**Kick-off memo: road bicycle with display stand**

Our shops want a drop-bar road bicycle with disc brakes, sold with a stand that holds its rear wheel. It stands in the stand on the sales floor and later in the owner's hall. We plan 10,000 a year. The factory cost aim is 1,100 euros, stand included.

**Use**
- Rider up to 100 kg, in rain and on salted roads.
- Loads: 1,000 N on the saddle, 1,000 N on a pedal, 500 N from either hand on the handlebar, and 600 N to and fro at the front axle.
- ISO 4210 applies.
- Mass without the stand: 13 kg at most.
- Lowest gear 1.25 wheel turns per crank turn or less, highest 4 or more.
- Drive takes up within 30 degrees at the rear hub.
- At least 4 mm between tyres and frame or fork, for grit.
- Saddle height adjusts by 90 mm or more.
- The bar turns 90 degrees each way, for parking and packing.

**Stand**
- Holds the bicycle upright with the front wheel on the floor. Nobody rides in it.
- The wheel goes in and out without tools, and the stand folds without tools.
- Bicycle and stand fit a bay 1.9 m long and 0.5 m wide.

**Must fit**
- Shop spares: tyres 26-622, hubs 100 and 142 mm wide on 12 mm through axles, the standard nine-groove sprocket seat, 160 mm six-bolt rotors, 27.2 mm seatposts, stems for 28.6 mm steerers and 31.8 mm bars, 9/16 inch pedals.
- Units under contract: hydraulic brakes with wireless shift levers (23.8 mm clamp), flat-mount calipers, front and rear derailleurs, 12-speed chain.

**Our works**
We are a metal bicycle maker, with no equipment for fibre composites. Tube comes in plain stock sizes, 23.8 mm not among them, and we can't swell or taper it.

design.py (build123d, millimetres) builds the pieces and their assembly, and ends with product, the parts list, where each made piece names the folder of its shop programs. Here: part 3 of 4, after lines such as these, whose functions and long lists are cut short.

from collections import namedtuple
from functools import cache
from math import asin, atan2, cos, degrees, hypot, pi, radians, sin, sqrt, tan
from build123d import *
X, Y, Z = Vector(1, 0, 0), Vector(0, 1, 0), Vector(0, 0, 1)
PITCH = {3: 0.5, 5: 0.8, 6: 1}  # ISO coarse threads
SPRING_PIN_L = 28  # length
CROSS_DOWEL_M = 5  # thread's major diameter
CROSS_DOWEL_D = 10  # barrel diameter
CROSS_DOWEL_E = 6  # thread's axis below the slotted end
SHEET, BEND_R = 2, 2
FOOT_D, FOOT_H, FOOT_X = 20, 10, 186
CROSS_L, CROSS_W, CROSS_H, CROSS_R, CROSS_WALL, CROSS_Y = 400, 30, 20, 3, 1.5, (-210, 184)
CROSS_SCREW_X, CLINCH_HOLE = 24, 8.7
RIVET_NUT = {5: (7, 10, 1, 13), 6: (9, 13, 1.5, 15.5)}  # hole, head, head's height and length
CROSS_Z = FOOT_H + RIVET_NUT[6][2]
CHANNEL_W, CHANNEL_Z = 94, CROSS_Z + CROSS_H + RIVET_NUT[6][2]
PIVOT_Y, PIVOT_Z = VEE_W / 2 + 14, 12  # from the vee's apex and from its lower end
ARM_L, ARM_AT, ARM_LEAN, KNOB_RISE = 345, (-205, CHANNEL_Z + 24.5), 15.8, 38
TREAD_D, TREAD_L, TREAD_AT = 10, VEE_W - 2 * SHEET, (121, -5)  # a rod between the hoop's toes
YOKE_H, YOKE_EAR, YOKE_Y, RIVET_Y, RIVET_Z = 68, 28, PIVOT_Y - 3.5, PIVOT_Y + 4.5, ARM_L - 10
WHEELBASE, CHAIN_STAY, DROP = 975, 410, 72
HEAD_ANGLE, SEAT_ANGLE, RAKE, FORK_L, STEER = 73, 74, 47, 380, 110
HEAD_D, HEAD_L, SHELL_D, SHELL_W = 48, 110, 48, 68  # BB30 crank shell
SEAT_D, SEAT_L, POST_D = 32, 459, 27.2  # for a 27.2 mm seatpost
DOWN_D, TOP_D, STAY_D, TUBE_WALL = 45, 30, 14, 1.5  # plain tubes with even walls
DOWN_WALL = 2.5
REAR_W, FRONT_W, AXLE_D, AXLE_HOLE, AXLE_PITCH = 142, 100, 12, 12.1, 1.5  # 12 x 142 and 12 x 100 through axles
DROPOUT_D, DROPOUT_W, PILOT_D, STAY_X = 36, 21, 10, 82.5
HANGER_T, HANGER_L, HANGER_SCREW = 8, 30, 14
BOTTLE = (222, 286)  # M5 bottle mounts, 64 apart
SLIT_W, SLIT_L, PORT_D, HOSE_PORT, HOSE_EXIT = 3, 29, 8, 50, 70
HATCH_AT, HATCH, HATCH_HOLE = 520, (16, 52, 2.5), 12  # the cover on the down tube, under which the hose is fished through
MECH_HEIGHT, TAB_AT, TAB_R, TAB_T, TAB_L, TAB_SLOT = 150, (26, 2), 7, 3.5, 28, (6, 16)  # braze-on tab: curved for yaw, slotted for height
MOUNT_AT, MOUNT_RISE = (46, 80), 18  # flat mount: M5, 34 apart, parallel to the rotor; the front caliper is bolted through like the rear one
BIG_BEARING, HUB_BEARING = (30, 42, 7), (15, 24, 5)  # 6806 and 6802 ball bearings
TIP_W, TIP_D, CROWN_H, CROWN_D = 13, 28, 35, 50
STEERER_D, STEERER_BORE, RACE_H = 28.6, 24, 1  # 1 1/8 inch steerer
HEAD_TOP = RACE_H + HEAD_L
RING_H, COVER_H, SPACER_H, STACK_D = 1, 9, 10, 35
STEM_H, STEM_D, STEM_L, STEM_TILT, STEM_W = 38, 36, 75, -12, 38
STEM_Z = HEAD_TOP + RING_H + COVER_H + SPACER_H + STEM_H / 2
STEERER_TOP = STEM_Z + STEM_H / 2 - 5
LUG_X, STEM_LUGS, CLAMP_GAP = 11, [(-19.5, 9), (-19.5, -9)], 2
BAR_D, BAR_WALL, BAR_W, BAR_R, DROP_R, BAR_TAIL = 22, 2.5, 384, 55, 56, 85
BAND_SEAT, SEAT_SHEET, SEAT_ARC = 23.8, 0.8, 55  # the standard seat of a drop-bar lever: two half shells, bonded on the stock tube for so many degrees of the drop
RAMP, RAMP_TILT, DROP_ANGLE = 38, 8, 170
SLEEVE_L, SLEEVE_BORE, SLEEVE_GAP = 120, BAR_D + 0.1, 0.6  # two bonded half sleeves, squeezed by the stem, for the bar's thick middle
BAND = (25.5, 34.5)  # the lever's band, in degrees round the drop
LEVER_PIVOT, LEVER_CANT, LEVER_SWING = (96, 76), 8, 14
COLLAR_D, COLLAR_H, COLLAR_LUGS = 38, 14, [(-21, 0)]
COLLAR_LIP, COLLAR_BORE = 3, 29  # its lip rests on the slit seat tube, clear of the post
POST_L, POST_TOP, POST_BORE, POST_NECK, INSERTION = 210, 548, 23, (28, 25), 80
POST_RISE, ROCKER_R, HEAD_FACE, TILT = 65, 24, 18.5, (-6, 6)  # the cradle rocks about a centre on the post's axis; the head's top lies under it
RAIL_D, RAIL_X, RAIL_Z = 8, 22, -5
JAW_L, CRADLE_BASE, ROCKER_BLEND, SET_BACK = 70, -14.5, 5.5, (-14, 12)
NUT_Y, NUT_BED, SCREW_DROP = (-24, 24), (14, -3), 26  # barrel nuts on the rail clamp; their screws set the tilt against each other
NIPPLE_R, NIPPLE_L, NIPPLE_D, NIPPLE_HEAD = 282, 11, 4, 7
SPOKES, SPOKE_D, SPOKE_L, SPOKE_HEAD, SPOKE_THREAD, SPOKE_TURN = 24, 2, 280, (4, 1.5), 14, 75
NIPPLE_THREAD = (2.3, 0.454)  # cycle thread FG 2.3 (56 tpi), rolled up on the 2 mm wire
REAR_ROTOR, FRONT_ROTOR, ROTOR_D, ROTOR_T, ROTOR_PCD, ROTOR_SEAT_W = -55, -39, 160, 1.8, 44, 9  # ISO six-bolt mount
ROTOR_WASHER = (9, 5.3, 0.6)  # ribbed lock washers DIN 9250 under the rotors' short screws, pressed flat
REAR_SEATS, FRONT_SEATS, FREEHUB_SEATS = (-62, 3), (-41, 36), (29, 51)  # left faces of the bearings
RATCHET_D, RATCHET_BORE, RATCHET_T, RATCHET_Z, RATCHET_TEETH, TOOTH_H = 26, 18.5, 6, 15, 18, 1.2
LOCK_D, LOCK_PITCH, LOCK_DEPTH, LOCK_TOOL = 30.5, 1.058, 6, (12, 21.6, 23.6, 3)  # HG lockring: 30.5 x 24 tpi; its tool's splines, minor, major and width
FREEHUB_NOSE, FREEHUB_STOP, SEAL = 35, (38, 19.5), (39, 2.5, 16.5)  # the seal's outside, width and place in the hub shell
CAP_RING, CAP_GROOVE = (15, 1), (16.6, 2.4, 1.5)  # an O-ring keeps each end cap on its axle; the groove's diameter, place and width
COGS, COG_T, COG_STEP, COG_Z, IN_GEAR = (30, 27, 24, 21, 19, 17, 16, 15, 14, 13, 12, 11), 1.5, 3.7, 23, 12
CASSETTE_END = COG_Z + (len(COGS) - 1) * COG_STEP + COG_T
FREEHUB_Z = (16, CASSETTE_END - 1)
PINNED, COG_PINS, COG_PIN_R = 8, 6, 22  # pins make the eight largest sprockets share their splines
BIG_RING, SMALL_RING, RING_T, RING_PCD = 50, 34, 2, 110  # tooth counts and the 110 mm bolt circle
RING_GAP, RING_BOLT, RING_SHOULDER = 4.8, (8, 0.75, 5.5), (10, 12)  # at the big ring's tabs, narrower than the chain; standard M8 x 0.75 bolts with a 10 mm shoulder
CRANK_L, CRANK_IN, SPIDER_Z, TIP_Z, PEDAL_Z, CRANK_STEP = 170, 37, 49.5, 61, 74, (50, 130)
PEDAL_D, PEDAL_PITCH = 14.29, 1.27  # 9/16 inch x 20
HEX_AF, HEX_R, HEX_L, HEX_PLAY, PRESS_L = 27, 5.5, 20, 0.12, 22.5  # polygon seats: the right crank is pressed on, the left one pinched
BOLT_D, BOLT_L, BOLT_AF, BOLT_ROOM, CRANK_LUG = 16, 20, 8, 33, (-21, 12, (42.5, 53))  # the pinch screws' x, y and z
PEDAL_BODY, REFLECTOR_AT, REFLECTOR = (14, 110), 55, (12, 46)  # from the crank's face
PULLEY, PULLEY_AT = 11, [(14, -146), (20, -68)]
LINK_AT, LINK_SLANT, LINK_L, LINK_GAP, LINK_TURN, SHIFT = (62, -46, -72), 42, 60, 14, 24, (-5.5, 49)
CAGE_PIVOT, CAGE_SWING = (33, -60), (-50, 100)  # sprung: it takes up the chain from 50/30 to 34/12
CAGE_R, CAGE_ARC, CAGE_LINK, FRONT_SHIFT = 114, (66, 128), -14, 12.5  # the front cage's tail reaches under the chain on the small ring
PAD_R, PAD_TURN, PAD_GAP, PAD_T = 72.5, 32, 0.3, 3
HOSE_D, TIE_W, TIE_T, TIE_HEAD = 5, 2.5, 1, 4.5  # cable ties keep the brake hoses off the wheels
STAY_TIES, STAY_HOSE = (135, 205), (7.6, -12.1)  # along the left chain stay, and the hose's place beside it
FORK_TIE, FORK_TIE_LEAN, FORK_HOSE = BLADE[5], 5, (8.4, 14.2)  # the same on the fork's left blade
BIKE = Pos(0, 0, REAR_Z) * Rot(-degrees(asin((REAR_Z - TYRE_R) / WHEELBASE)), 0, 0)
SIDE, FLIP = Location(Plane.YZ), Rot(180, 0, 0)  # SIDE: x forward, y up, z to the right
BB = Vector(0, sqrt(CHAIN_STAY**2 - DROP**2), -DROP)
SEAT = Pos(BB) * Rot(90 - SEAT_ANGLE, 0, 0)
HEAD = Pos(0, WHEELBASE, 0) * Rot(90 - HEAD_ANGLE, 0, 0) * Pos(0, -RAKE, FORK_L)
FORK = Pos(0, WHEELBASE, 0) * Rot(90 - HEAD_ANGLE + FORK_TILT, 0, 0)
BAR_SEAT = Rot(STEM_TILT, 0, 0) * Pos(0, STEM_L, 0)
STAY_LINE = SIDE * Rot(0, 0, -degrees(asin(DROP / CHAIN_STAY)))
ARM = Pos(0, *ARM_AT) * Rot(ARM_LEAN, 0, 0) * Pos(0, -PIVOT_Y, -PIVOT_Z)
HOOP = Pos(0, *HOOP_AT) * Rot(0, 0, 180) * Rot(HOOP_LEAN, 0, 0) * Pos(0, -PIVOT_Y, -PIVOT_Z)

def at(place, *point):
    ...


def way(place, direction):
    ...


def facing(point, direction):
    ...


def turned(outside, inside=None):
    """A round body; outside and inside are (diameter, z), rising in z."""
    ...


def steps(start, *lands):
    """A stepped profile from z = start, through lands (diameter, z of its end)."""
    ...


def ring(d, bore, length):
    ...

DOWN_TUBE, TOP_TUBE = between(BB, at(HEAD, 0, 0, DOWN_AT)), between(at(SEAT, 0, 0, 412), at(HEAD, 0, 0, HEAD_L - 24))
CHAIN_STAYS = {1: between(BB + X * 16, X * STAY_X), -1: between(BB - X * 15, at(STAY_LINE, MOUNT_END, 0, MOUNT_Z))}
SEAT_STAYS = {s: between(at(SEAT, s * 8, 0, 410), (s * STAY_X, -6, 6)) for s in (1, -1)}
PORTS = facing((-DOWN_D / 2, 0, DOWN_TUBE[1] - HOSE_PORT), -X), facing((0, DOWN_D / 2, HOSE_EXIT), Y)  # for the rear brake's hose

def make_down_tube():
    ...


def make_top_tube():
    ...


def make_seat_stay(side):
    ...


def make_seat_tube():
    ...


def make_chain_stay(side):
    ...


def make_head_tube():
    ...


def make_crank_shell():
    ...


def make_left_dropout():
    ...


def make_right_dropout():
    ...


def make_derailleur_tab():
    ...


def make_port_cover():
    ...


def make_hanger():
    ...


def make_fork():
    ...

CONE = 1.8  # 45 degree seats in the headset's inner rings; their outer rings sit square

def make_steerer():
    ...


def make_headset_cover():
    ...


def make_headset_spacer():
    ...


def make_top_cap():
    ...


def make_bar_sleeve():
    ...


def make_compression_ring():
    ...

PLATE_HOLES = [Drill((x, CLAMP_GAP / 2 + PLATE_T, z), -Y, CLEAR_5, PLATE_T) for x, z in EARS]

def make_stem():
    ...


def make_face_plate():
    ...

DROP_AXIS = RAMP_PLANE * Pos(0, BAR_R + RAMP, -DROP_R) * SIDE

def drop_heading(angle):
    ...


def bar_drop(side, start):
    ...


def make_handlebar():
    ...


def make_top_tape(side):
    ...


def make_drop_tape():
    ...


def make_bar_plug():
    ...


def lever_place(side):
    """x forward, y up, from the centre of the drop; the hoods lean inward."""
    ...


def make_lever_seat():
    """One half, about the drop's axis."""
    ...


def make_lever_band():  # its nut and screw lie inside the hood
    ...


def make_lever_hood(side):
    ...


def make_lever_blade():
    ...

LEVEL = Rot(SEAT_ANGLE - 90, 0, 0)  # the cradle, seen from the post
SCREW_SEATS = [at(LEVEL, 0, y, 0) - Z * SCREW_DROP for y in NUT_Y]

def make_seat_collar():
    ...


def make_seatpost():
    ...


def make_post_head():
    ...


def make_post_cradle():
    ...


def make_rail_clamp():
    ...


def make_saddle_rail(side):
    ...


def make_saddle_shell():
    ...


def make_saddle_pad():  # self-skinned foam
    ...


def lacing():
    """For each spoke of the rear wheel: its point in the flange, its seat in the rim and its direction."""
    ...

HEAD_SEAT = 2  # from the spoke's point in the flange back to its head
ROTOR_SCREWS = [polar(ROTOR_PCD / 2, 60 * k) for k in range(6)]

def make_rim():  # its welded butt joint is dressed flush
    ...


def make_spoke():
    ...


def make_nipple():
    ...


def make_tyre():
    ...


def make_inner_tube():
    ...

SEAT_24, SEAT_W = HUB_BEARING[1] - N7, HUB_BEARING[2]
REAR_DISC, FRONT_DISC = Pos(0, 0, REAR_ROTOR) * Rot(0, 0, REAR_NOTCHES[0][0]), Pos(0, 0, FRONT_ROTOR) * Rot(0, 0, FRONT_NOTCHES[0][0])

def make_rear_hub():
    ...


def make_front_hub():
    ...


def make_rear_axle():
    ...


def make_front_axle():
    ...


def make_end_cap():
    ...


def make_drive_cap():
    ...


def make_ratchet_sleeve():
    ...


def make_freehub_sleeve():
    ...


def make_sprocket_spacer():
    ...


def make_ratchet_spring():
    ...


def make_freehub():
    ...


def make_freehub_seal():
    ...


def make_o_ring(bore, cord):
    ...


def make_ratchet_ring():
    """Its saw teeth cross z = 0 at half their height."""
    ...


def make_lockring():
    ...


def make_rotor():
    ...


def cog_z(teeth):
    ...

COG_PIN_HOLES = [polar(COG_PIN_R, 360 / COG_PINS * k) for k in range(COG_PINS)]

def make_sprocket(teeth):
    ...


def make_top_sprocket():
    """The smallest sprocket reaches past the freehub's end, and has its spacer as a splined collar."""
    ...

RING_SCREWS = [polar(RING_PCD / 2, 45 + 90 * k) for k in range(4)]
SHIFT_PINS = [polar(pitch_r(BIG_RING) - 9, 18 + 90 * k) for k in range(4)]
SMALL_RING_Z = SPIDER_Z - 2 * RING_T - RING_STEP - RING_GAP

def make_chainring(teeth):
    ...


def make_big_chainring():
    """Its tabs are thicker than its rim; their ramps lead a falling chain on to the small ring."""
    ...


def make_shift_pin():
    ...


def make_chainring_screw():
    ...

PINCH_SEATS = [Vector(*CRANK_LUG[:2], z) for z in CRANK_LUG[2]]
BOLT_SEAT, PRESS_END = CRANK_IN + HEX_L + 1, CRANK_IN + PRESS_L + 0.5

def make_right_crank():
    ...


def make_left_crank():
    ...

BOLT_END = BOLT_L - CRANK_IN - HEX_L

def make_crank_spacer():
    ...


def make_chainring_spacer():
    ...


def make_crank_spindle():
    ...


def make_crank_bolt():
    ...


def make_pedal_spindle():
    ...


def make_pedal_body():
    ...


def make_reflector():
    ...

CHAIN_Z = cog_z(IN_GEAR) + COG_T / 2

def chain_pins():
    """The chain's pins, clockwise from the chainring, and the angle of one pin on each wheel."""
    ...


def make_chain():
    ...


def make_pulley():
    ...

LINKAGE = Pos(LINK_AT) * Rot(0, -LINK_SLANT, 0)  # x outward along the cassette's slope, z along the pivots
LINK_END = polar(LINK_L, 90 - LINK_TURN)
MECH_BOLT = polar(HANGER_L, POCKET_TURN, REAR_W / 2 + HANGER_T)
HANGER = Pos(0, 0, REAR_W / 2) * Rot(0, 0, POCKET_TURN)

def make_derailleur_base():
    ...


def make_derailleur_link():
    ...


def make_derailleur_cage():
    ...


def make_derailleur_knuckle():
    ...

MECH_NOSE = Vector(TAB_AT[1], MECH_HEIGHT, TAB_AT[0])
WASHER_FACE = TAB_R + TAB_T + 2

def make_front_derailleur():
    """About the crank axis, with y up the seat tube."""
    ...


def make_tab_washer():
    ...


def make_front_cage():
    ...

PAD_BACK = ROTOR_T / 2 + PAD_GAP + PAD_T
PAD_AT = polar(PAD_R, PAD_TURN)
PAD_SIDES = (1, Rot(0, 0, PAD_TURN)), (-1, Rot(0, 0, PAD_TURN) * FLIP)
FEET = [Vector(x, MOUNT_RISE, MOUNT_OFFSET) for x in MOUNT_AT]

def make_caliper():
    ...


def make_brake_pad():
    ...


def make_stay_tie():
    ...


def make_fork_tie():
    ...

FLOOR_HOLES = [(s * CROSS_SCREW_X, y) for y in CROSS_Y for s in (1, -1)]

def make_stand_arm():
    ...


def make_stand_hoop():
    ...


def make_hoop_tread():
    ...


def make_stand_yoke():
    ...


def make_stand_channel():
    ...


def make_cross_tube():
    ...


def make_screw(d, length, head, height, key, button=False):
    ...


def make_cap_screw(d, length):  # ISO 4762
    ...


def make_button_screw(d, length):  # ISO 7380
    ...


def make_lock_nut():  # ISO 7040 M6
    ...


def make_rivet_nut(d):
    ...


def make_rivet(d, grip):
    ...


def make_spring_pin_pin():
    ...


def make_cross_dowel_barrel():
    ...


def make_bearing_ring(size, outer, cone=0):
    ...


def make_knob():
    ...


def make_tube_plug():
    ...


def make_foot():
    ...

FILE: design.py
def make_grommet():
    flange, inner = 1.8, -DOWN_WALL
    return turned(steps(inner - flange, (12, inner), (PORT_D, 0), (12, flange)), steps(inner - flange, (5, flange)))


if __name__ == "__main__":
    phases = chain_pins()[1]
    frame, head, seat, fork = BIKE * SIDE, BIKE * HEAD, BIKE * SEAT, BIKE * FORK
    rear = frame * Rot(0, 0, phases[3] % (360 / IN_GEAR) - 90)
    front = BIKE * Pos(0, WHEELBASE, 0) * SIDE
    wheels = rear, front * FLIP
    shell = BIKE * Pos(BB) * SIDE
    cranks = [shell * Rot(0, 0, (phases[0] + 3) % (360 / BIG_RING) - 3) * Rot(0, turn, 0) for turn in (0, 180)]
    pedals = [Pos(at(arm, CRANK_L, 0, PEDAL_Z)) * SIDE * Rot(0, turn, 0) for arm, turn in zip(cranks, (0, 180))]
    hanger = frame * HANGER
    linkage = BIKE * LINKAGE
    pulleys = [frame * Pos(*p, CHAIN_Z) * Rot(0, 0, turn) for p, turn in zip(PULLEY_AT, phases[1:])]
    down = BIKE * DOWN_TUBE[0]
    bottles = [down * facing((0, -DOWN_D / 2, z), -Y) for z in BOTTLE]
    mech = seat * SIDE
    nose = mech * Pos(MECH_NOSE) * Rot(0, 90, 0)
    hatch = down * Location(Plane((0, -DOWN_D / 2, HATCH_AT), x_dir=Z, z_dir=-Y))
    stem = head * Pos(0, 0, STEM_Z)
    bar = stem * BAR_SEAT
    levers = [bar * lever_place(s) for s in (1, -1)]
    drops = [bar * Pos(s * BAR_W / 2, 0, 0) for s in (1, -1)]
    lever_seats = [drop * DROP_AXIS * Rot(0, 0, 90 - SEAT_ARC / 2) * half for drop in drops for half in (Pos(), FLIP)]
    bar_ends = [bar * facing(bar_drop(s, 0) @ 1, drop_heading(DROP_ANGLE)) for s in (1, -1)]
    collar, post = seat * Pos(0, 0, SEAT_L + COLLAR_LIP - COLLAR_H / 2), seat * Pos(0, 0, POST_TOP)
    post_head = post * Pos(0, 0, POST_RISE)
    cradle = post_head * LEVEL
    saddle_screws = [post_head * Pos(p) for p in SCREW_SEATS]
    saddle = cradle * Pos(0, 0, RAIL_Z)
    calipers = BIKE * STAY_LINE * Pos(0, 0, REAR_ROTOR - ROTOR_T / 2), fork * SIDE * Rot(0, 0, 90) * Pos(0, 0, FRONT_ROTOR - ROTOR_T / 2)
    feet = [place * Pos(p) for place in calipers for p in FEET]

    stay_ties = [BIKE * CHAIN_STAYS[-1][0] * Pos(0, 0, z) for z in STAY_TIES]
    fork_tie = fork * Pos(-FORK_TIE[0], 0, FORK_TIE[1]) * Rot(0, FORK_TIE_LEAN, 0)
    rotors = [place * Pos(0, 0, -ROTOR_T) for place in (rear * REAR_DISC, front * FRONT_DISC)]
    rotor_seats = [place * Pos(p) * FLIP for place in rotors for p in ROTOR_SCREWS]
    hub_bearings = [place * Pos(0, 0, z) for place, seats in ((frame, REAR_SEATS + FREEHUB_SEATS), (front, FRONT_SEATS)) for z in seats]
    caps = [hub_bearings[0] * FLIP, hub_bearings[4] * FLIP, hub_bearings[5] * Pos(0, 0, SEAT_W), hub_bearings[3] * Pos(0, 0, SEAT_W)]
    crank_bearings = [shell * Pos(0, 0, z) for z in (SHELL_W / 2 - BIG_BEARING[2], -SHELL_W / 2)]
    head_bearings = [head * Pos(0, 0, HEAD_TOP - BIG_BEARING[2]), head * Pos(0, 0, RACE_H + BIG_BEARING[2]) * FLIP]
    spokes = [wheel * facing(hub - to * HEAD_SEAT, to) for wheel in wheels for hub, _, to in lacing()]
    nipples = [wheel * facing(rim, to) for wheel in wheels for _, rim, to in lacing()]
    pinches = [place * Pos(LUG_X, y, z) * SIDE for place, lugs in ((stem, STEM_LUGS), (collar, COLLAR_LUGS)) for y, z in lugs]
    crosses = [Pos(0, y, CROSS_Z) for y in CROSS_Y]
    stand_feet = [cross * Pos(s * (FOOT_X), 0, 0) for cross in crosses for s in (1, -1)]
    yoke = Pos(at(ARM, 0, RIVET_Y, RIVET_Z) - Vector(0, YOKE_Y, PIVOT_Z))
    pivots, knobs, rivets = [[facing(at(place, 0, y, z) + X * s * CHANNEL_W / 2, X * s) for place in places for s in (1, -1)]
                             for places, y, z in (((ARM, HOOP), PIVOT_Y, PIVOT_Z), ((ARM,), PIVOT_Y, PIVOT_Z + KNOB_RISE), ((ARM,), RIVET_Y, RIVET_Z))]
    inside = Pos(0, 0, -2 * SHEET) * FLIP
    rear_axle_l, front_axle_l = REAR_W + 2 * DROPOUT_W - 5, FRONT_W + 2 * TIP_W - 1

    def copies(piece, places):
        return [place * piece for place in places]

    assembly = Compound(children=[
        shell * Pos(0, 0, -SHELL_W / 2) * make_crank_shell(),  # Crank shell-1
        seat * make_seat_tube(),  # Seat tube-1
        down * make_down_tube(),  # Down tube-1
        BIKE * TOP_TUBE[0] * make_top_tube(),  # Top tube-1
        head * Pos(0, 0, RACE_H) * make_head_tube(),  # Head tube-1
        BIKE * CHAIN_STAYS[1][0] * make_chain_stay(1),  # Right chain stay-1
        BIKE * CHAIN_STAYS[-1][0] * make_chain_stay(-1),  # Left chain stay-1
        BIKE * SEAT_STAYS[1][0] * make_seat_stay(1),  # Right seat stay-1
        BIKE * SEAT_STAYS[-1][0] * make_seat_stay(-1),  # Left seat stay-1
        hanger * make_right_dropout(),  # Right dropout-1
        BIKE * STAY_LINE * make_left_dropout(),  # Left dropout-1
        seat * Pos(0, 0, MECH_HEIGHT) * make_derailleur_tab(),  # Derailleur tab-1
        hanger * make_hanger(),  # Hanger-1
        hanger * Pos(HANGER_SCREW, 0, DROPOUT_W) * make_cap_screw(3, 20),  # Hanger screw-1
        *copies(make_rivet_nut(5), bottles),  # Frame rivet nut
        *copies(make_button_screw(5, 16), [p * Pos(0, 0, RIVET_NUT[5][2]) for p in bottles]),  # Bottle screw
        *copies(make_grommet(), [down * port for port in PORTS]),  # Grommet
        hatch * make_port_cover(),  # Port cover-1
        fork * make_fork(),  # Fork-1
        head * make_steerer(),  # Steerer-1
        *copies(make_bearing_ring(BIG_BEARING, True), head_bearings),  # Headset bearing outer ring
        *copies(make_bearing_ring(BIG_BEARING, False, CONE), head_bearings),  # Headset bearing inner ring
        head * Pos(0, 0, HEAD_TOP) * make_compression_ring(),  # Compression ring-1
        head * Pos(0, 0, HEAD_TOP + RING_H) * make_headset_cover(),  # Headset cover-1
        head * Pos(0, 0, HEAD_TOP + RING_H + COVER_H) * make_headset_spacer(),  # Headset spacer-1
        head * Pos(0, 0, STEERER_TOP - 28) * turned(*ring(STEERER_BORE, 6, 22)),  # Expander-1
        stem * make_stem(),  # Stem-1
        stem * Pos(0, 0, STEM_H / 2) * make_top_cap(),  # Top cap-1
        stem * Pos(0, 0, STEM_H / 2) * make_button_screw(6, 25),  # Top cap screw-1
        *copies(make_cap_screw(5, 20), pinches),  # Pinch screw
        bar * make_handlebar(),  # Handlebar-1
        *copies(make_bar_sleeve(), [bar * SIDE * Rot(0, 0, turn) for turn in (0, 180)]),  # Bar sleeve
        bar * make_face_plate(),  # Face plate-1
        *copies(make_cap_screw(5, 25), [bar * facing(h.at, Y) for h in PLATE_HOLES]),  # Face plate screw
        bar * make_top_tape(1),  # Right top tape-1
        bar * make_top_tape(-1),  # Left top tape-1
        *copies(make_drop_tape(), drops),  # Drop tape
        *copies(make_bar_plug(), bar_ends),  # Bar plug
        *copies(make_lever_seat(), lever_seats),  # Lever seat
        drops[0] * make_lever_band(),  # Right band-1
        drops[1] * make_lever_band(),  # Left band-1
        levers[0] * make_lever_hood(1),  # Right hood-1
        levers[1] * make_lever_hood(-1),  # Left hood-1
        levers[0] * make_lever_blade(),  # Right lever-1
        levers[1] * make_lever_blade(),  # Left lever-1
        calipers[0] * make_caliper(),  # Rear caliper-1
        calipers[1] * make_caliper(),  # Front caliper-1
        *copies(make_brake_pad(), [calipers[0] * Pos(PAD_AT) * Pos(0, 0, s * PAD_BACK) * turn for s, turn in PAD_SIDES]),  # Rear pad
        *copies(make_brake_pad(), [calipers[1] * Pos(PAD_AT) * Pos(0, 0, s * PAD_BACK) * turn for s, turn in PAD_SIDES]),  # Front pad
        *copies(make_cap_screw(5, 45), [p * facing(-Y * 2 * MOUNT_RISE, -Y) for p in feet]),  # Caliper screw
        *copies(make_stay_tie(), stay_ties),  # Stay tie
        fork_tie * make_fork_tie(),  # Fork tie-1
        collar * make_seat_collar(),  # Seat collar-1
        post * make_seatpost(),  # Seatpost-1
        post_head * make_post_head(),  # Post head-1
        cradle * make_post_cradle(),  # Post cradle-1
        cradle * make_rail_clamp(),  # Rail clamp-1
        *copies(make_cap_screw(5, 30), [p * FLIP for p in saddle_screws]),  # Saddle screw
        *copies(make_cross_dowel_barrel(), [p * Pos(CROSS_DOWEL_E, 0, SCREW_DROP) * Rot(0, 90, 0) for p in saddle_screws]),  # Barrel nut
        saddle * make_saddle_rail(1),  # Right saddle rail-1
        saddle * make_saddle_rail(-1),  # Left saddle rail-1
        saddle * make_saddle_shell(),  # Saddle shell-1
        saddle * make_saddle_pad(),  # Saddle pad-1
        rear * make_rear_hub(),  # Rear hub-1
        front * make_front_hub(),  # Front hub-1
        *copies(make_rim(), wheels),  # Rim
        *copies(make_spoke(), spokes),  # Spoke
        *copies(make_nipple(), nipples),  # Nipple
        *copies(make_tyre(), wheels),  # Tyre
        *copies(make_inner_tube(), wheels),  # Inner tube
        *copies(make_rotor(), rotors),  # Rotor
        *copies(turned(*ring(*ROTOR_WASHER)), rotor_seats),  # Rotor lock washer
        *copies(make_button_screw(5, 10), [p * Pos(0, 0, ROTOR_WASHER[2]) for p in rotor_seats]),  # Rotor screw
        frame * make_rear_axle(),  # Rear axle-1
        front * make_front_axle(),  # Front axle-1
        *copies(make_bearing_ring(HUB_BEARING, True), hub_bearings),  # Hub bearing outer ring
        *copies(make_bearing_ring(HUB_BEARING, False), hub_bearings),  # Hub bearing inner ring
        *copies(make_end_cap(), caps[:3]),  # End cap
        caps[3] * make_drive_cap(),  # Drive cap-1
        *copies(make_o_ring(*CAP_RING), [cap * Pos(0, 0, CAP_GROOVE[1] + CAP_GROOVE[2] / 2) for cap in caps]),  # Cap ring
        rear * Pos(0, 0, SEAL[2]) * make_freehub_seal(),  # Freehub seal-1
        hub_bearings[1] * Pos(0, 0, SEAT_W) * make_ratchet_sleeve(),  # Ratchet sleeve-1
        hub_bearings[2] * Pos(0, 0, SEAT_W) * make_freehub_sleeve(),  # Freehub sleeve-1
        rear * make_freehub(),  # Freehub-1
        *copies(make_ratchet_ring(), [rear * Pos(0, 0, RATCHET_Z) * Rot(0, 0, -0.3), rear * Pos(0, 0, RATCHET_Z) * FLIP]),  # Ratchet ring
        rear * Pos(0, 0, RATCHET_Z + RATCHET_T) * make_ratchet_spring(),  # Ratchet spring-1
        rear * Pos(0, 0, cog_z(30)) * make_sprocket(30),  # Sprocket 30T-1
        rear * Pos(0, 0, cog_z(27)) * make_sprocket(27),  # Sprocket 27T-1
        rear * Pos(0, 0, cog_z(24)) * make_sprocket(24),  # Sprocket 24T-1
        rear * Pos(0, 0, cog_z(21)) * make_sprocket(21),  # Sprocket 21T-1
        rear * Pos(0, 0, cog_z(19)) * make_sprocket(19),  # Sprocket 19T-1
        rear * Pos(0, 0, cog_z(17)) * make_sprocket(17),  # Sprocket 17T-1
        rear * Pos(0, 0, cog_z(16)) * make_sprocket(16),  # Sprocket 16T-1
        rear * Pos(0, 0, cog_z(15)) * make_sprocket(15),  # Sprocket 15T-1
        rear * Pos(0, 0, cog_z(14)) * make_sprocket(14),  # Sprocket 14T-1
        rear * Pos(0, 0, cog_z(13)) * make_sprocket(13),  # Sprocket 13T-1
        rear * Pos(0, 0, cog_z(12)) * make_sprocket(12),  # Sprocket 12T-1
        rear * Pos(0, 0, cog_z(11)) * make_top_sprocket(),  # Sprocket 11T-1
        *copies(make_sprocket_spacer(), [rear * Pos(0, 0, cog_z(teeth) + COG_T) for teeth in COGS[:-2]]),  # Sprocket spacer
        *copies(make_spring_pin_pin(), [rear * Pos(p + Z * (COG_Z + cog_z(COGS[PINNED - 1]) + COG_T + SPRING_PIN_L) / 2) for p in COG_PIN_HOLES]),  # Sprocket pin
        rear * Pos(0, 0, CASSETTE_END) * make_lockring(),  # Lockring-1
        frame * FLIP * Pos(0, 0, REAR_W / 2 + DROPOUT_W - 4) * make_screw(AXLE_D, rear_axle_l, 18, 4, 6),  # Rear through axle-1
        front * FLIP * Pos(0, 0, FRONT_W / 2 + TIP_W) * make_screw(AXLE_D, front_axle_l, 18, 4, 6),  # Front through axle-1
        *copies(make_bearing_ring(BIG_BEARING, True), crank_bearings),  # Crank bearing outer ring
        *copies(make_bearing_ring(BIG_BEARING, False), crank_bearings),  # Crank bearing inner ring
        cranks[0] * make_crank_spindle(),  # Crank spindle-1
        *copies(make_crank_spacer(), [arm * Pos(0, 0, SHELL_W / 2) for arm in cranks]),  # Crank spacer
        cranks[0] * make_right_crank(),  # Right crank-1
        cranks[1] * make_left_crank(),  # Left crank-1
        cranks[1] * Pos(0, 0, BOLT_SEAT) * make_crank_bolt(),  # Crank bolt-1
        *copies(make_cap_screw(5, 25), [cranks[1] * facing(p, Y) for p in PINCH_SEATS]),  # Crank screw
        cranks[0] * Pos(0, 0, SPIDER_Z - RING_T) * make_big_chainring(),  # Big chainring-1
        *copies(make_shift_pin(), [cranks[0] * Pos(p + Z * (SPIDER_Z - RING_T)) for p in SHIFT_PINS]),  # Shift pin
        cranks[0] * Pos(0, 0, SMALL_RING_Z) * make_chainring(SMALL_RING),  # Small chainring-1
        *copies(make_chainring_spacer(), [cranks[0] * Pos(p + Z * (SMALL_RING_Z + RING_T)) for p in RING_SCREWS]),  # Chainring spacer
        *copies(make_chainring_screw(), [cranks[0] * Pos(p + Z * SMALL_RING_Z) * FLIP for p in RING_SCREWS]),  # Chainring screw
        *copies(make_pedal_spindle(), pedals),  # Pedal spindle
        *copies(make_pedal_body(), pedals),  # Pedal
        *copies(make_reflector(), [p * Pos(s * 41, 0, REFLECTOR_AT) for p in pedals for s in (1, -1)]),  # Reflector
        frame * make_chain(),  # Chain-1
        linkage * make_derailleur_base(),  # Derailleur base-1
        *copies(make_derailleur_link(), [linkage * Pos(x, 0, 0) * Rot(0, 0, 90 - LINK_TURN) for x in (0, LINK_GAP)]),  # Derailleur link
        frame * make_derailleur_knuckle(),  # Derailleur knuckle-1
        frame * make_derailleur_cage(),  # Derailleur cage-1
        *copies(make_pulley(), pulleys),  # Pulley
        frame * Pos(MECH_BOLT + Z * 6) * make_screw(10, 6 + HANGER_T, 15, 3, 5),  # Derailleur bolt-1
        mech * make_front_derailleur(),  # Front derailleur-1
        mech * make_front_cage(),  # Front cage-1
        nose * make_tab_washer(),  # Tab washer-1
        nose * Pos(0, 0, WASHER_FACE) * make_cap_screw(5, 16),  # Front derailleur screw-1
        Pos(0, 0, CHANNEL_Z) * make_stand_channel(),  # Stand channel-1
        *copies(make_cross_tube(), crosses),  # Cross tube
        *copies(make_tube_plug(), [cross * Pos(s * CROSS_L / 2, 0, CROSS_H / 2) * SIDE * Rot(0, 90 - s * 90, 0) for cross in crosses for s in (1, -1)]),  # Tube plug
        *copies(make_rivet_nut(6), [p * FLIP for p in stand_feet] + [Pos(x, y, CROSS_Z + CROSS_H) for x, y in FLOOR_HOLES]),  # Stand rivet nut
        *copies(make_foot(), [p * Pos(0, 0, FOOT_H - CROSS_Z) for p in stand_feet]),  # Foot
        *copies(make_button_screw(6, 20), [Pos(x, y, CHANNEL_Z + SHEET) for x, y in FLOOR_HOLES]),  # Channel screw
        ARM * make_stand_arm(),  # Stand arm-1
        HOOP * make_stand_hoop(),  # Stand hoop-1

        HOOP * Pos(0, *TREAD_AT) * SIDE * make_hoop_tread(),  # Hoop tread-1
        yoke * make_stand_yoke(),  # Stand yoke-1
        *copies(make_rivet(5, 2 * SHEET), rivets),  # Yoke rivet
        *copies(make_button_screw(6, 14), pivots),  # Pivot screw
        *copies(make_lock_nut(), [p * inside for p in pivots]),  # Lock nut
        *copies(turned(steps(-0.9, (CLINCH_HOLE, 0), (11, 4)), steps(-0.9, (6, 4))), [p * inside for p in knobs]),  # Clinch nut
        *copies(make_knob(), knobs),  # Knob
    ])

    def each(name, first, last=None):
        """Copies 1 to first, or first to last."""
        return [f"{name}-{k}" for k in (range(first, last + 1) if last else range(1, first + 1))]

    def one(*names):
        return [f"{name}-1" for name in names]

    def made(material, finish, *names, **more):
        return {name: {"folder": name.lower().replace(" ", "_"), "material": material, "finish": finish, **more} for name in names}

    def unit(sold_as, material, finish, grams, *threads, **more):
        return {"bought": sold_as, "material": material, "finish": finish, "grams": grams, "threads": threads, **more}

    def thread(male, d, pitch, start, end):
        return {"male": male, "d": d, "pitch": pitch, "from": start, "to": end}

    def hinge(name, on, moves, place, axis=-X, **more):
        return {"name": name, "type": "hinge", "on": on, "moves": moves, "at": place.position, "axis": axis, **more}

    def put(names, direction, travel=60, **more):
        return {"put": [names] if isinstance(names, str) else names, "from": direction, "travel": travel, **more}

    def along(names, places, travel=40, sign=1):
        """One step for each copy, along the z axis of its place."""
        return [put(name, way(place, Z) * sign, travel) for name, place in zip(names, places)]

    def bearing(kind, k):
        return [f"{kind} bearing outer ring-{k}", f"{kind} bearing inner ring-{k}"]

    def laced(k):
        return slice(k * SPOKES, (k + 1) * SPOKES)

    def on_rotor(k):
        return [each(name, 6 * k + 1, 6 * k + 6) for name in ("Rotor lock washer", "Rotor screw")]

    def wheel(k):
        return [f"Rim-{k + 1}", f"Tyre-{k + 1}", f"Inner tube-{k + 1}", f"Rotor-{k + 1}", *spoke_names[laced(k)], *nipple_names[laced(k)], *sum(on_rotor(k), [])]

    def build_wheel(k, hub, axle):
        return [{"put": [hub]}, put(axle, X, 150), put(bearing("Hub", 4 * k + 1), -X), put(bearing("Hub", 4 * k + 2), X, 80), put(f"Rim-{k + 1}", X, 150),
                *along(spoke_names[laced(k)], spokes[laced(k)], SPOKE_L + 20, -1), *along(nipple_names[laced(k)], nipples[laced(k)], 60),
                {"put": [f"Tyre-{k + 1}", f"Inner tube-{k + 1}"], "in_place": "opened"},  # the beads are levered over the rim
                put(f"Rotor-{k + 1}", -X), *[put(names, -X) for names in on_rotor(k)], *push_on(f"End cap-{k + 1}", k + 1, -X)]

    def push_on(cap, k, direction):
        return [{"group": f"cap {k}", "steps": [{"put": [cap]}, {"put": [f"Cap ring-{k}"], "in_place": "opened"}]}, put(f"@cap {k}", direction, 80)]

    def hose(side, lever, *rest):
        start = [(lever, at(bar, side * (BAR_W / 2 - 14.5), BAR_R + RAMP + 8, -14), way(bar, -Y)),
                 ("fork", at(bar, side * (BAR_W / 2 - BAR_R), 15, -4), X * -side), ("fork", at(bar, side * SLEEVE_L / 2, 17, -4), Vector(-side, 0.2, 0)),
                 ("fork", at(bar, 0, 29 + 3 * side, -16), Vector(-side, 0, -0.5))]
        return {"d": HOSE_D, "finish": "black plastic", "through": start + list(rest)}

    spoke_names, nipple_names, sprockets = each("Spoke", 2 * SPOKES), each("Nipple", 2 * SPOKES), [f"Sprocket {teeth}T" for teeth in COGS]
    cassette = [name for pair in zip(one(*sprockets), each("Sprocket spacer", len(COGS) - 2)) for name in pair] + one(*sprockets[-2:], "Lockring")
    cog_pins, ends = each("Sprocket pin", COG_PINS), ("rear", "front")
    derailleur = [*one("Derailleur base", "Derailleur knuckle", "Derailleur cage"), *each("Derailleur link", 2), *each("Pulley", 2)]
    sides, up, steering = (("Right", 1), ("Left", -1)), way(BIKE, Z), way(head, Z)
    grey, black, dark = "#66666c paint", "#38383c paint", "#4a4a4e plastic"
    satin, anodised, powder, flake = "#66666c anodised aluminium", "#38383c anodised aluminium", "#404044 paint", "#303034 zinc flake steel"
    tyre, mech_unit, pedal = "700 x 26C clincher tyre with inner tube and rim tape, 7 bar", "wireless electric rear derailleur, 12-speed, with battery", "platform pedal 9/16 inch with reflectors"
    undone, slack = 5 * 360, 5 * PITCH[5]  # five turns of the saddle screws free the cradle
    front_mech = "wireless electric front derailleur, braze-on, with battery"
    product = {
        "name": "Road bicycle in a display stand",
        "yearly": 10000,
        "pieces": {
            **made("aluminium 6061-T6", grey, "Crank shell", "Seat tube", "Down tube", "Top tube", "Head tube", "Right chain stay", "Left chain stay", "Right seat stay",
                   "Left seat stay", "Left dropout", "Derailleur tab"),
            **made("aluminium 7075-T6", grey, "Fork"),
            **made("aluminium 6061-T6", satin, "Seatpost", "Post head", "Rim"),
            **made("aluminium 6061-T6", grey, "Right dropout", threads=[thread(False, AXLE_D, AXLE_PITCH, Z * HANGER_T, Z * DROPOUT_W)]),
            **made("aluminium 6061-T6", anodised, "Hanger", "Compression ring", "Headset cover", "Headset spacer", "Top cap", "Stem", "Face plate", "Handlebar", "Bar sleeve",
                   "Seat collar", "Post cradle", "Rail clamp", "Front hub", "End cap", "Drive cap", "Ratchet sleeve", "Freehub sleeve",
                   "Crank spacer", "Chainring spacer"),
            **made("aluminium 5052-H32", anodised, "Lever seat"),
            **made("aluminium 7075-T6", anodised, "Steerer", "Rear hub", "Rear axle", "Front axle"),
            **made("aluminium 7075-T6", anodised, "Freehub", threads=[thread(False, LOCK_D, LOCK_PITCH, Z * FREEHUB_Z[1], Z * (FREEHUB_Z[1] - LOCK_DEPTH))]),
            **made("aluminium 7075-T6", anodised, "Lockring", threads=[thread(True, LOCK_D, LOCK_PITCH, Z * -5.5, Z * 0)]),
            **made("aluminium 7075-T6", anodised, "Crank spindle", threads=[thread(False, BOLT_D, 1, Z * (-CRANK_IN - HEX_L), Z * BOLT_END)]),
            **made("aluminium 7075-T6", anodised, "Crank bolt", threads=[thread(True, BOLT_D, 1, Z * -BOLT_L, Z * 0)]),  # set with thread locker
            **made("aluminium 7075-T6", satin, "Right crank", "Left crank", "Big chainring", "Small chainring"),
            **made("steel C45", "steel", *sprockets[:-1]),
            **made("alloy steel 42CrMo4", "steel", "Ratchet ring", sprockets[-1]),
            **made("spring steel", "steel", "Ratchet spring"),
            **made("stainless steel 420", "steel", "Rotor"),
            **made("stainless steel 304", "blackened steel", "Spoke", flexible=True, threads=[thread(True, *NIPPLE_THREAD, Z * (SPOKE_L - SPOKE_THREAD), Z * SPOKE_L)]),  # hard-drawn wire
            **made("alloy steel 42CrMo4", black, "Right saddle rail", "Left saddle rail"),
            **made("PA6-GF30", "black plastic", "Saddle shell", "Sprocket spacer"),
            **made("foam", dark, "Saddle pad"),
            **made("TPE", "black plastic", "Port cover"),
            **made("steel DC01", powder, "Stand channel", "Stand arm", "Stand hoop", "Stand yoke"),
            **made("mild steel S235", powder, "Cross tube", "Hoop tread"),
            **{name: {"bought": size, "finish": flake} for name, size in {  # black zinc flake, ISO 10683; the screws have a locking patch
                "Hanger screw": "ISO4762 M3x20", "Bottle screw": "ISO7380 M5x16", "Top cap screw": "ISO7380 M6x25", "Pinch screw": "ISO4762 M5x20",
                "Face plate screw": "ISO4762 M5x25", "Caliper screw": "ISO4762 M5x45", "Saddle screw": "ISO4762 M5x30", "Rotor screw": "ISO7380 M5x10",
                "Crank screw": "ISO4762 M5x25", "Front derailleur screw": "ISO4762 M5x16", "Channel screw": "ISO7380 M6x20", "Pivot screw": "ISO7380 M6x14",
                "Lock nut": "ISO7040 M6", "Clinch nut": "CLINCH M6", "Yoke rivet": "RIVET 5x4"}.items()},
            "Rotor lock washer": unit("ribbed lock washer DIN 9250 S5, 5.3 x 9 x 0.6", "spring steel", flake, 0.2),
            "Shift pin": unit("flat-head solid rivet DIN 7338 A 3 x 5, steel", "zinc steel", "zinc steel", 0.4, set=True),
            "Cap ring": {"bought": "ORING 15x1"},
            **{f"Hub bearing {part} ring": {"bought": "BEARING 6802"} for part in ("outer", "inner")},
            **{f"Crank bearing {part} ring": unit("sealed ball bearing 6806, 30 x 42 x 7", "bearing steel", "steel", 13) for part in ("outer", "inner")},
            **{f"Headset bearing {part} ring": unit("angular-contact headset bearing 30 x 42 x 7", "bearing steel", "steel", 12) for part in ("outer", "inner")},
            **{name: unit(f"blind rivet nut M{d}, flat head, sheet 0.5-3, steel", "zinc steel", "zinc steel", d - 3,
                          thread(False, d, PITCH[d], Z * (RIVET_NUT[d][2] - RIVET_NUT[d][3]), Z * (RIVET_NUT[d][2] - RIVET_NUT[d][3] + d + 0.5)))
               for name, d in (("Frame rivet nut", 5), ("Stand rivet nut", 6))},
            **{f"{end} through axle": unit(f"through axle M12 x 1.5 x {length}", "aluminium", black, length // 5, thread(True, AXLE_D, AXLE_PITCH, Z * (14 - length), Z * -length))
               for end, length in (("Rear", rear_axle_l), ("Front", front_axle_l))},
            **{name: unit("foam handlebar tape", "foam", dark, 15, flexible=True) for name in ("Right top tape", "Left top tape", "Drop tape")},
            **{f"{hand} {part}": unit(f"hydraulic brake and wireless shift lever with band clamp, {hand.lower()}", material, dark, grams)
               for hand, _ in sides for part, material, grams in (("band", "steel", 5), ("hood", "nylon", 125), ("lever", "aluminium", 45))},
            **{f"{end} caliper": unit(f"flat-mount hydraulic disc caliper, {end.lower()}", "aluminium", black, 105, *[thread(False, 5, PITCH[5], p, p + Y * 10) for p in FEET])
               for end in ("Rear", "Front")},
            **{f"{end} pad": unit(f"flat-mount hydraulic disc caliper, {end.lower()}", "steel", "steel", 10) for end in ("Rear", "Front")},
            "Expander": unit("steerer expander plug M6", "aluminium", "aluminium", 25, thread(False, 6, PITCH[6], Z * 0, Z * 22)),
            "Barrel nut": unit("cross dowel barrel nut M5, 10 x 12, slotted, steel", "mild steel S235", flake, 6.2,
                               thread(False, CROSS_DOWEL_M, PITCH[5], *[(s * CROSS_DOWEL_D / 2, 0, -CROSS_DOWEL_E) for s in (-1, 1)])),
            "Freehub seal": unit("lip seal 35 x 39 x 2.5, NBR", "rubber NBR", "black rubber", 1),
            "Sprocket pin": unit("slotted spring pin ISO 8752 4 x 28, heavy duty, 11.24 kN", "spring steel", "oiled spring steel", 1.7),
            "Chainring screw": unit("chainring bolt M8 x 0.75 with a 10 mm shoulder", "steel", flake, 7,
                                    thread(True, *RING_BOLT[:2], Z * -RING_SHOULDER[1], Z * (-RING_SHOULDER[1] - RING_BOLT[2]))),
            "Tab washer": unit("concave washer M5 for a braze-on derailleur", "aluminium", "aluminium", 1),
            "Bar plug": unit("handlebar end plug", "rubber", "black plastic", 4),
            "Nipple": unit("spoke nipple FG 2.3 x 14", "brass", "blackened steel", 1, thread(False, *NIPPLE_THREAD, Z * -NIPPLE_L, Z * 3)),
            "Tyre": unit(tyre, "rubber", "#7a756e plastic", 260),
            "Inner tube": unit(tyre, "butyl rubber", "black rubber", 100, flexible=True),
            "Chain": unit("12-speed bicycle chain 1/2 x 11/128 inch", "steel", "steel", 250, flexible=True),
            "Pedal spindle": unit(pedal, "steel", "blackened steel", 75, thread(True, PEDAL_D, PEDAL_PITCH, Z * 0, Z * -12)),  # a pair: the left thread is left-handed
            "Pedal": unit(pedal, "nylon", dark, 85),
            "Reflector": unit(pedal, "acrylic", "#e08a10 plastic", 2),
            "Derailleur base": unit(mech_unit, "aluminium", grey, 150),
            "Derailleur link": unit(mech_unit, "aluminium", grey, 15),
            "Derailleur knuckle": unit(mech_unit, "PA6-GF30", dark, 40),
            "Derailleur cage": unit(mech_unit, "aluminium", black, 30),
            "Pulley": unit(mech_unit, "acetal", "black plastic", 7),
            "Derailleur bolt": unit("derailleur mounting bolt M10 x 1", "steel", "steel", 8, thread(True, 10, 1, Z * -5, Z * (-6 - HANGER_T))),
            "Front derailleur": unit(front_mech, "aluminium", black, 110, thread(False, 5, PITCH[5], MECH_NOSE + X * TAB_R, MECH_NOSE - X * 5)),
            "Front cage": unit(front_mech, "aluminium", "steel", 30),
            "Grommet": unit(f"rubber grommet for an 8 mm hole, 8 x 5, {DOWN_WALL} mm panel", "rubber", "black rubber", 0.5, flexible=True),
            **{name: unit("cable tie 2.5 x 140, UV-stable nylon", "nylon", "black plastic", 0.3, flexible=True) for name in ("Stay tie", "Fork tie")},
            "Tube plug": unit("short ribbed end plug for tube 30 x 20 x 1-2", "polyethylene", "black plastic", 4),
            "Foot": unit("rubber foot with stud 20 x 10, M6 x 15, 17 kg", "rubber", "black rubber", 9, thread(True, 6, PITCH[6], Z * 0, Z * 15)),
            "Knob": unit("star knob 32, M6x12 stud, DIN 6336", "pa6, glass-filled", "black plastic", 15, thread(True, 6, PITCH[6], Z * 0, Z * -12)),
        },
        "bodies": {
            "frame": one("Crank shell"),  # with the stand, in which the bicycle only rests; once it is out, the hoop folds outward and the arm, with its knobs undone, inward
            "fork": [*one("Fork", "Steerer", "Compression ring", "Headset cover", "Headset spacer", "Expander", "Stem", "Top cap", "Top cap screw", "Handlebar",
                          "Face plate", "Right top tape", "Left top tape", "Right band", "Left band", "Right hood", "Left hood", "Front caliper", "Front axle", "Front through axle", "Fork tie"),
                     *each("Headset bearing inner ring", 2), *each("Bar sleeve", 2), *each("Lever seat", 4), *each("Pinch screw", 2), *each("Face plate screw", 4), *each("Drop tape", 2), *each("Bar plug", 2),
                     *each("Caliper screw", 3, 4), *each("Hub bearing inner ring", 5, 6), *each("End cap", 2, 3), *each("Cap ring", 2, 3)],
            "front wheel": ["Front hub-1", *wheel(1), *each("Hub bearing outer ring", 5, 6)],
            "freehub": [*one("Freehub", "Ratchet spring"), *cassette, *cog_pins, *each("Hub bearing outer ring", 3, 4)],
            "rear wheel": [*one("Rear hub", "Ratchet ring", "Freehub seal"), *wheel(0), *each("Hub bearing outer ring", 2)],
            "ratchet": ["Ratchet ring-2"],
            "seatpost": one("Seatpost", "Post head"),
            "cradle": one("Post cradle", "Rail clamp"),
            **{f"{end} {name.lower()}": [f"{name}-{k + 1}"] for k, end in enumerate(ends) for name in ("Saddle screw", "Barrel nut")},
            "saddle": one("Right saddle rail", "Left saddle rail", "Saddle shell", "Saddle pad"),
            "cranks": [*one("Crank spindle", "Right crank", "Left crank", "Crank bolt", "Big chainring", "Small chainring"), *each("Crank bearing inner ring", 2),
                       *each("Crank spacer", 2), *each("Chainring spacer", 4), *each("Chainring screw", 4), *each("Shift pin", 4), *each("Crank screw", 2), *each("Pedal spindle", 2)],
            **{f"pedal {k}": [f"Pedal-{k}", *each("Reflector", 2 * k - 1, 2 * k)] for k in (1, 2)},
            "inner link": ["Derailleur link-1"], "outer link": ["Derailleur link-2"], "knuckle": ["Derailleur knuckle-1"], "cage": ["Derailleur cage-1"], "front cage": ["Front cage-1"],
            **{f"pulley {k}": [f"Pulley-{k}"] for k in (1, 2)},
            **{f"{hand.lower()} lever": [f"{hand} lever-1"] for hand, _ in sides},
            **{f"{end.lower()} pad {k}": [f"{end} pad-{k}"] for end in ("Rear", "Front") for k in (1, 2)},
        },
        "joins": [
            *[[f"{a}-1", f"{b}-1", "weld"] for a, b in (  # TIG; the weldments are heat treated to T6 again before their seats are cut
                ("Seat tube", "Crank shell"), ("Down tube", "Crank shell"), ("Down tube", "Seat tube"), ("Top tube", "Seat tube"), ("Head tube", "Top tube"),
                ("Head tube", "Down tube"), ("Derailleur tab", "Seat tube"),
                *[pair for hand, _ in sides for pair in ((f"{hand} chain stay", "Crank shell"), (f"{hand} seat stay", "Seat tube"),
                                                         (f"{hand} dropout", f"{hand} chain stay"), (f"{hand} dropout", f"{hand} seat stay"))])],
            ["Hoop tread-1", "Stand hoop-1", "weld"],
            *[[name, "Big chainring-1", "stake"] for name in each("Shift pin", 4)],
            *[[name, "Down tube-1", "crimp"] for name in each("Frame rivet nut", 2)],
            *[[f"{name}-{k + 1}", f"Cross tube-{k // 2 % 2 + 1}", how] for name, count, how in (("Stand rivet nut", 8, "crimp"), ("Tube plug", 4, "press")) for k in range(count)],
            *[[name, "Stand arm-1", "press"] for name in each("Clinch nut", 2)],
            *[[f"{a}-1", f"{b}-1", "glue"] for a, b in (("Saddle pad", "Saddle shell"), ("Right saddle rail", "Saddle shell"), ("Left saddle rail", "Saddle shell"))],
            *[[name, "Down tube-1", "snap"] for name in each("Grommet", 2) + one("Port cover")],
            *[[name, "Left chain stay-1", "tie"] for name in each("Stay tie", 2)], ["Fork tie-1", "Fork-1", "tie"],
            *[[f"{a}-1", f"{b}-1", "clamp"] for a, b in (("Stem", "Steerer"), ("Left crank", "Crank spindle"), ("Seat collar", "Seat tube"))],
            *[[f"{sides[k // 2][0]} band-1", name, "clamp"] for k, name in enumerate(each("Lever seat", 4))],
            ["Stem-1", "Bar sleeve-2", "clamp"],
            *[[name, "Handlebar-1", "glue"] for name in each("Bar sleeve", 2) + each("Lever seat", 4) + one("Right top tape", "Left top tape") + each("Drop tape", 2)],
            *[[name, "Handlebar-1", "press"] for name in each("Bar plug", 2)],
            *[[name, "Head tube-1", "press"] for name in each("Headset bearing outer ring", 2)],
            *[[f"{a}-1", f"{b}-1", "press"] for a, b in (("Crank spindle", "Right crank"), ("Steerer", "Fork"), ("Post head", "Seatpost"), ("Freehub seal", "Rear hub"))],
            *[[pin, name, "press"] for pin in cog_pins for name in one(*sprockets[:PINNED])],
            ["Expander-1", "Steerer-1", "clamp"],  # its own screw wedges it outward
            *[[f"Crank bearing {part} ring-{k}", into, "press"] for part, into in (("outer", "Crank shell-1"), ("inner", "Crank spindle-1")) for k in (1, 2)],
            *[[f"Hub bearing outer ring-{k + 1}", one("Rear hub", "Freehub", "Front hub")[k // 2], "press"] for k in range(6)],
            *[[name, "Rear axle-1", "press"] for name in each("Hub bearing inner ring", 2)],
            *[[name, "Front axle-1", "press"] for name in each("Hub bearing inner ring", 5, 6)],
        ],
        "joints": [
            hinge("steer", "frame", "fork", head, steering, range=[-STEER, STEER], holds_by="hand"),
            hinge("front wheel", "fork", "front wheel", front),
            hinge("crank", "frame", "cranks", shell),
            hinge("cassette", "frame", "freehub", frame),
            hinge("coast", "freehub", "rear wheel", frame),  # forward only, and with the tyre lifted out of the stand
            {"name": "ratchet", "type": "slide", "on": "freehub", "moves": "ratchet", "at": at(frame, 0, 0, RATCHET_Z), "axis": X, "range": [0, TOOTH_H + 0.3]},
            hinge("shift", "frame", "inner link", linkage, way(linkage, Z), range=SHIFT, holds_by=one("Derailleur base") + ["Derailleur link-1"]),
            hinge("outer link", "frame", "outer link", linkage * Pos(LINK_GAP, 0, 0), way(linkage, Z)),
            hinge("knuckle", "inner link", "knuckle", linkage * Pos(LINK_END), way(linkage, Z)),
            hinge("take-up", "knuckle", "cage", frame * Pos(*CAGE_PIVOT, CHAIN_Z + 15), X, range=CAGE_SWING, holds_by=one("Derailleur knuckle", "Derailleur cage")),  # sprung against the chain
            {"name": "front shift", "type": "slide", "on": "frame", "moves": "front cage", "at": at(mech, CAGE_LINK, 135, 34), "axis": -X, "range": [0, FRONT_SHIFT],
             "holds_by": one("Front derailleur", "Front cage")},
            {"name": "saddle height", "type": "slide", "on": "frame", "moves": "seatpost", "at": collar.position, "axis": way(seat, Z),
             "range": [SEAT_L + POST_NECK[1] - POST_TOP, SEAT_L + POST_L - POST_TOP - INSERTION], "comes_out": True, "holds_by": one("Seat tube", "Seatpost")},
            *[{"name": f"{end} barrel nut", "type": "slide", "on": "seatpost", "moves": f"{end} barrel nut", "at": at(place, 0, 0, SCREW_DROP), "axis": way(seat, Z),
               "range": [0, slack], "holds_by": "load", "after": {f"{end} saddle screw": undone}} for end, place in zip(ends, saddle_screws)],  # lifted by the rocking clamp
            *[{"name": f"{end} saddle screw", "type": "screw", "on": f"{end} barrel nut", "moves": f"{end} saddle screw", "at": place.position, "axis": way(seat, -Z),
               "pitch": PITCH[5], "range": [0, 12 * 360], "comes_out": True} for end, place in zip(ends, saddle_screws)],
            hinge("saddle tilt", "seatpost", "cradle", cradle, X, range=TILT, holds_by=one("Post head", "Post cradle"),
                  after={f"{end} {joint}": value for end in ends for joint, value in (("saddle screw", undone), ("barrel nut", slack))}),
            {"name": "set-back", "type": "slide", "on": "cradle", "moves": "saddle", "at": saddle.position, "axis": way(saddle, Y), "range": SET_BACK,
             "holds_by": one("Rail clamp", "Right saddle rail")},
            *[hinge(f"pedal {k + 1}", "cranks", f"pedal {k + 1}", place) for k, place in enumerate(pedals)],
            *[hinge(f"pulley {k + 1}", "cage", f"pulley {k + 1}", place) for k, place in enumerate(pulleys)],
            *[hinge(f"{hand.lower()} brake", "fork", f"{hand.lower()} lever", place * Pos(LEVER_PIVOT), way(place, -Z), range=[0, LEVER_SWING], holds_by="hand")
              for (hand, _), place in zip(sides, levers)],
            *[{"name": f"{end} pad {k}", "type": "slide", "on": on, "moves": f"{end} pad {k}", "at": at(place, PAD_AT), "axis": X * s, "range": [0, PAD_GAP]}
              for end, on, place in zip(("rear", "front"), ("frame", "fork"), calipers) for k, s in ((1, -1), (2, 1))],
        ],
        "loops": [{"between": ["outer link", "knuckle"], "at": at(linkage, LINK_END + X * LINK_GAP), "axis": way(linkage, Z)}],
        "bends": [["Chain-1", "Front cage-1"], ["Chain-1", "Derailleur cage-1"]],

        "couples": [
            *[{"follows": joint, "drive": "crank", "between": [name, "Big chainring-1"], "belt": "Chain-1", "crossed": joint == "pulley 2"}
              for joint, name in (("cassette", f"Sprocket {IN_GEAR}T-1"), ("pulley 1", "Pulley-1"), ("pulley 2", "Pulley-2"))],
            *[{"follows": f"{end.lower()} pad {k}", "drive": f"{hand.lower()} brake", "ratio": PAD_GAP / LEVER_SWING, "cable": True}  # oil in a hose
              for end, hand in (("Rear", "Right"), ("Front", "Left")) for k in (1, 2)],
        ],
        "followers": [{"joint": "ratchet", "between": ["Ratchet ring-2", "Ratchet ring-1"], "toward": -1}],
        "springs": [{"copy": "Ratchet spring-1", "from": ["ratchet", at(frame, 0, 0, RATCHET_Z + RATCHET_T)], "to": ["freehub", at(frame, 0, 0, FREEHUB_SEATS[0])]}],
        "cables": [  # brake hoses
            hose(1, "right lever", ("fork", at(bar, -48, 0, -50), Vector(-0.3, -1, -0.7)), ("frame", at(head, -45, 0, 62), Vector(0.3, -1, -0.7)),
                 ("frame", at(down * PORTS[0], 0, 0, 0), way(down, Vector(1, 0, -0.5))),
                 *[("frame", at(down, 0, 0, z), way(down, -Z)) for z in (DOWN_TUBE[1] - 2 * HOSE_PORT, 110)],
                 ("frame", at(down * PORTS[1], 0, 0, 0), way(down, Vector(0, 1, -0.4))), ("frame", at(shell, 38, -12, -4), Vector(0, -1, -0.9)), ("frame", at(shell, -4, -30, -10), -Y),
                 ("frame", at(calipers[0], 320, -17, 26), -Y), *[("frame", at(tie, *STAY_HOSE, 0), way(tie, Z)) for tie in stay_ties], ("frame", at(calipers[0], 150, 10, 12), Vector(-0.1, -1, 1)),
                 ("rear pad 2", at(calipers[0], 100, 42, 0), -Y), ("rear pad 1", at(calipers[0], 89, 42, 0), -Y)),
            hose(-1, "left lever", ("fork", at(bar, 26, 10, -56), Vector(0, -0.4, -1)), ("fork", at(head, -4, 40, 15), Vector(-0.5, -0.2, -1)),
                 ("fork", at(fork, -26, 30, 340), way(fork, -Z)), ("fork", at(fork_tie, *FORK_HOSE, 0), way(fork_tie, -Z)), ("fork", at(fork, -38, 0, 230), way(fork, Vector(0, -0.4, -1))),
                 ("front pad 2", at(calipers[1], 110, 42, 0), way(fork, -Z)), ("front pad 1", at(calipers[1], 89, 42, 0), way(fork, -Z))),
        ],
        "order": [
            {"put": ["Crank shell-1"]}, put("Seat tube-1", way(seat, Z)), put("Down tube-1", way(down, Z)), put("Top tube-1", way(BIKE * TOP_TUBE[0], Z)), put("Head tube-1", way(head, Y)),
            *[put(f"{hand} {stay}-1", way(BIKE * lines[s][0], Z)) for stay, lines in (("chain stay", CHAIN_STAYS), ("seat stay", SEAT_STAYS)) for hand, s in sides],
            put("Right dropout-1", X), put("Left dropout-1", -X), put("Derailleur tab-1", X),
            put(each("Frame rivet nut", 2), way(down, -Y), 30), put(each("Bottle screw", 2) + one("Port cover"), way(down, -Y), 30),
            *along(each("Grommet", 2), [down * port for port in PORTS], 20), put("Hanger-1", way(hanger, X)), put("Hanger screw-1", X),
            put(bearing("Headset", 1), steering), put(bearing("Headset", 2), -steering),
            {"group": "fork", "steps": [{"put": ["Fork-1"]}, put("Steerer-1", -steering, 220), put("Expander-1", steering)]},
            put("@fork", -steering, 220),
            *[put(name, steering, 90) for name in one("Compression ring", "Headset cover", "Headset spacer", "Stem", "Top cap", "Top cap screw")], put(each("Pinch screw", 2), X),
            {"group": "bar", "steps": [
                {"put": ["Handlebar-1"]}, *along(each("Lever seat", 4), lever_seats, 30, -1),
                put(one("Right band", "Left band"), way(bar, drop_heading(DROP_ANGLE)), BAR_TAIL + 15,  # over the bar's ends and up round the drops
                    turn={"at": (bar * DROP_AXIS).position, "axis": -X, "angle": DROP_ANGLE - sum(BAND) / 2}),
                put("Bar sleeve-1", way(bar, Y)), put("Bar sleeve-2", way(bar, -Y)),
                *[put(one(f"{hand} hood", f"{hand} lever"), way(bar, X.cross(drop_heading(sum(BAND) / 2)))) for hand, _ in sides],
                {"put": one("Right top tape", "Left top tape") + each("Drop tape", 2), "in_place": "wound"}, *along(each("Bar plug", 2), bar_ends)]},
            put("@bar", way(bar, Y), 100), put("Face plate-1", way(bar, Y)), put(each("Face plate screw", 4), way(bar, Y)),
            put(bearing("Crank", 1), X),
            {"group": "crankset", "steps": [
                {"put": ["Right crank-1"]}, put("Crank spindle-1", -X), put("Big chainring-1", -X, 120), put(each("Shift pin", 4), -X),
                put(each("Chainring spacer", 4), -X), put("Small chainring-1", -X, 120), put(each("Chainring screw", 4), -X), put("Crank spacer-1", -X, 120)]},
            put("@crankset", X, 160), put(bearing("Crank", 2), -X),  # a tube through the shell backs the right bearing; the left one is then pressed on by both rings
            *[put(name, -X) for name in ("Crank spacer-2", "Left crank-1", "Crank bolt-1")], put(each("Crank screw", 2), way(cranks[1], Y), 40),
            *[put([f"Pedal spindle-{k}", f"Pedal-{k}", *each("Reflector", 2 * k - 1, 2 * k)], X * s) for k, s in ((1, 1), (2, -1))],
            *[put([f"{end} caliper-1", *each(f"{end} pad", 2)], way(place, Vector(0, 1, -2)), 100) for end, place in zip(("Rear", "Front"), calipers)],
            put(each("Caliper screw", 2), way(calipers[0], -Y)), put(each("Caliper screw", 3, 4), way(calipers[1], -Y)),

            {"put": each("Stay tie", 2) + one("Fork tie"), "in_place": "tied"},
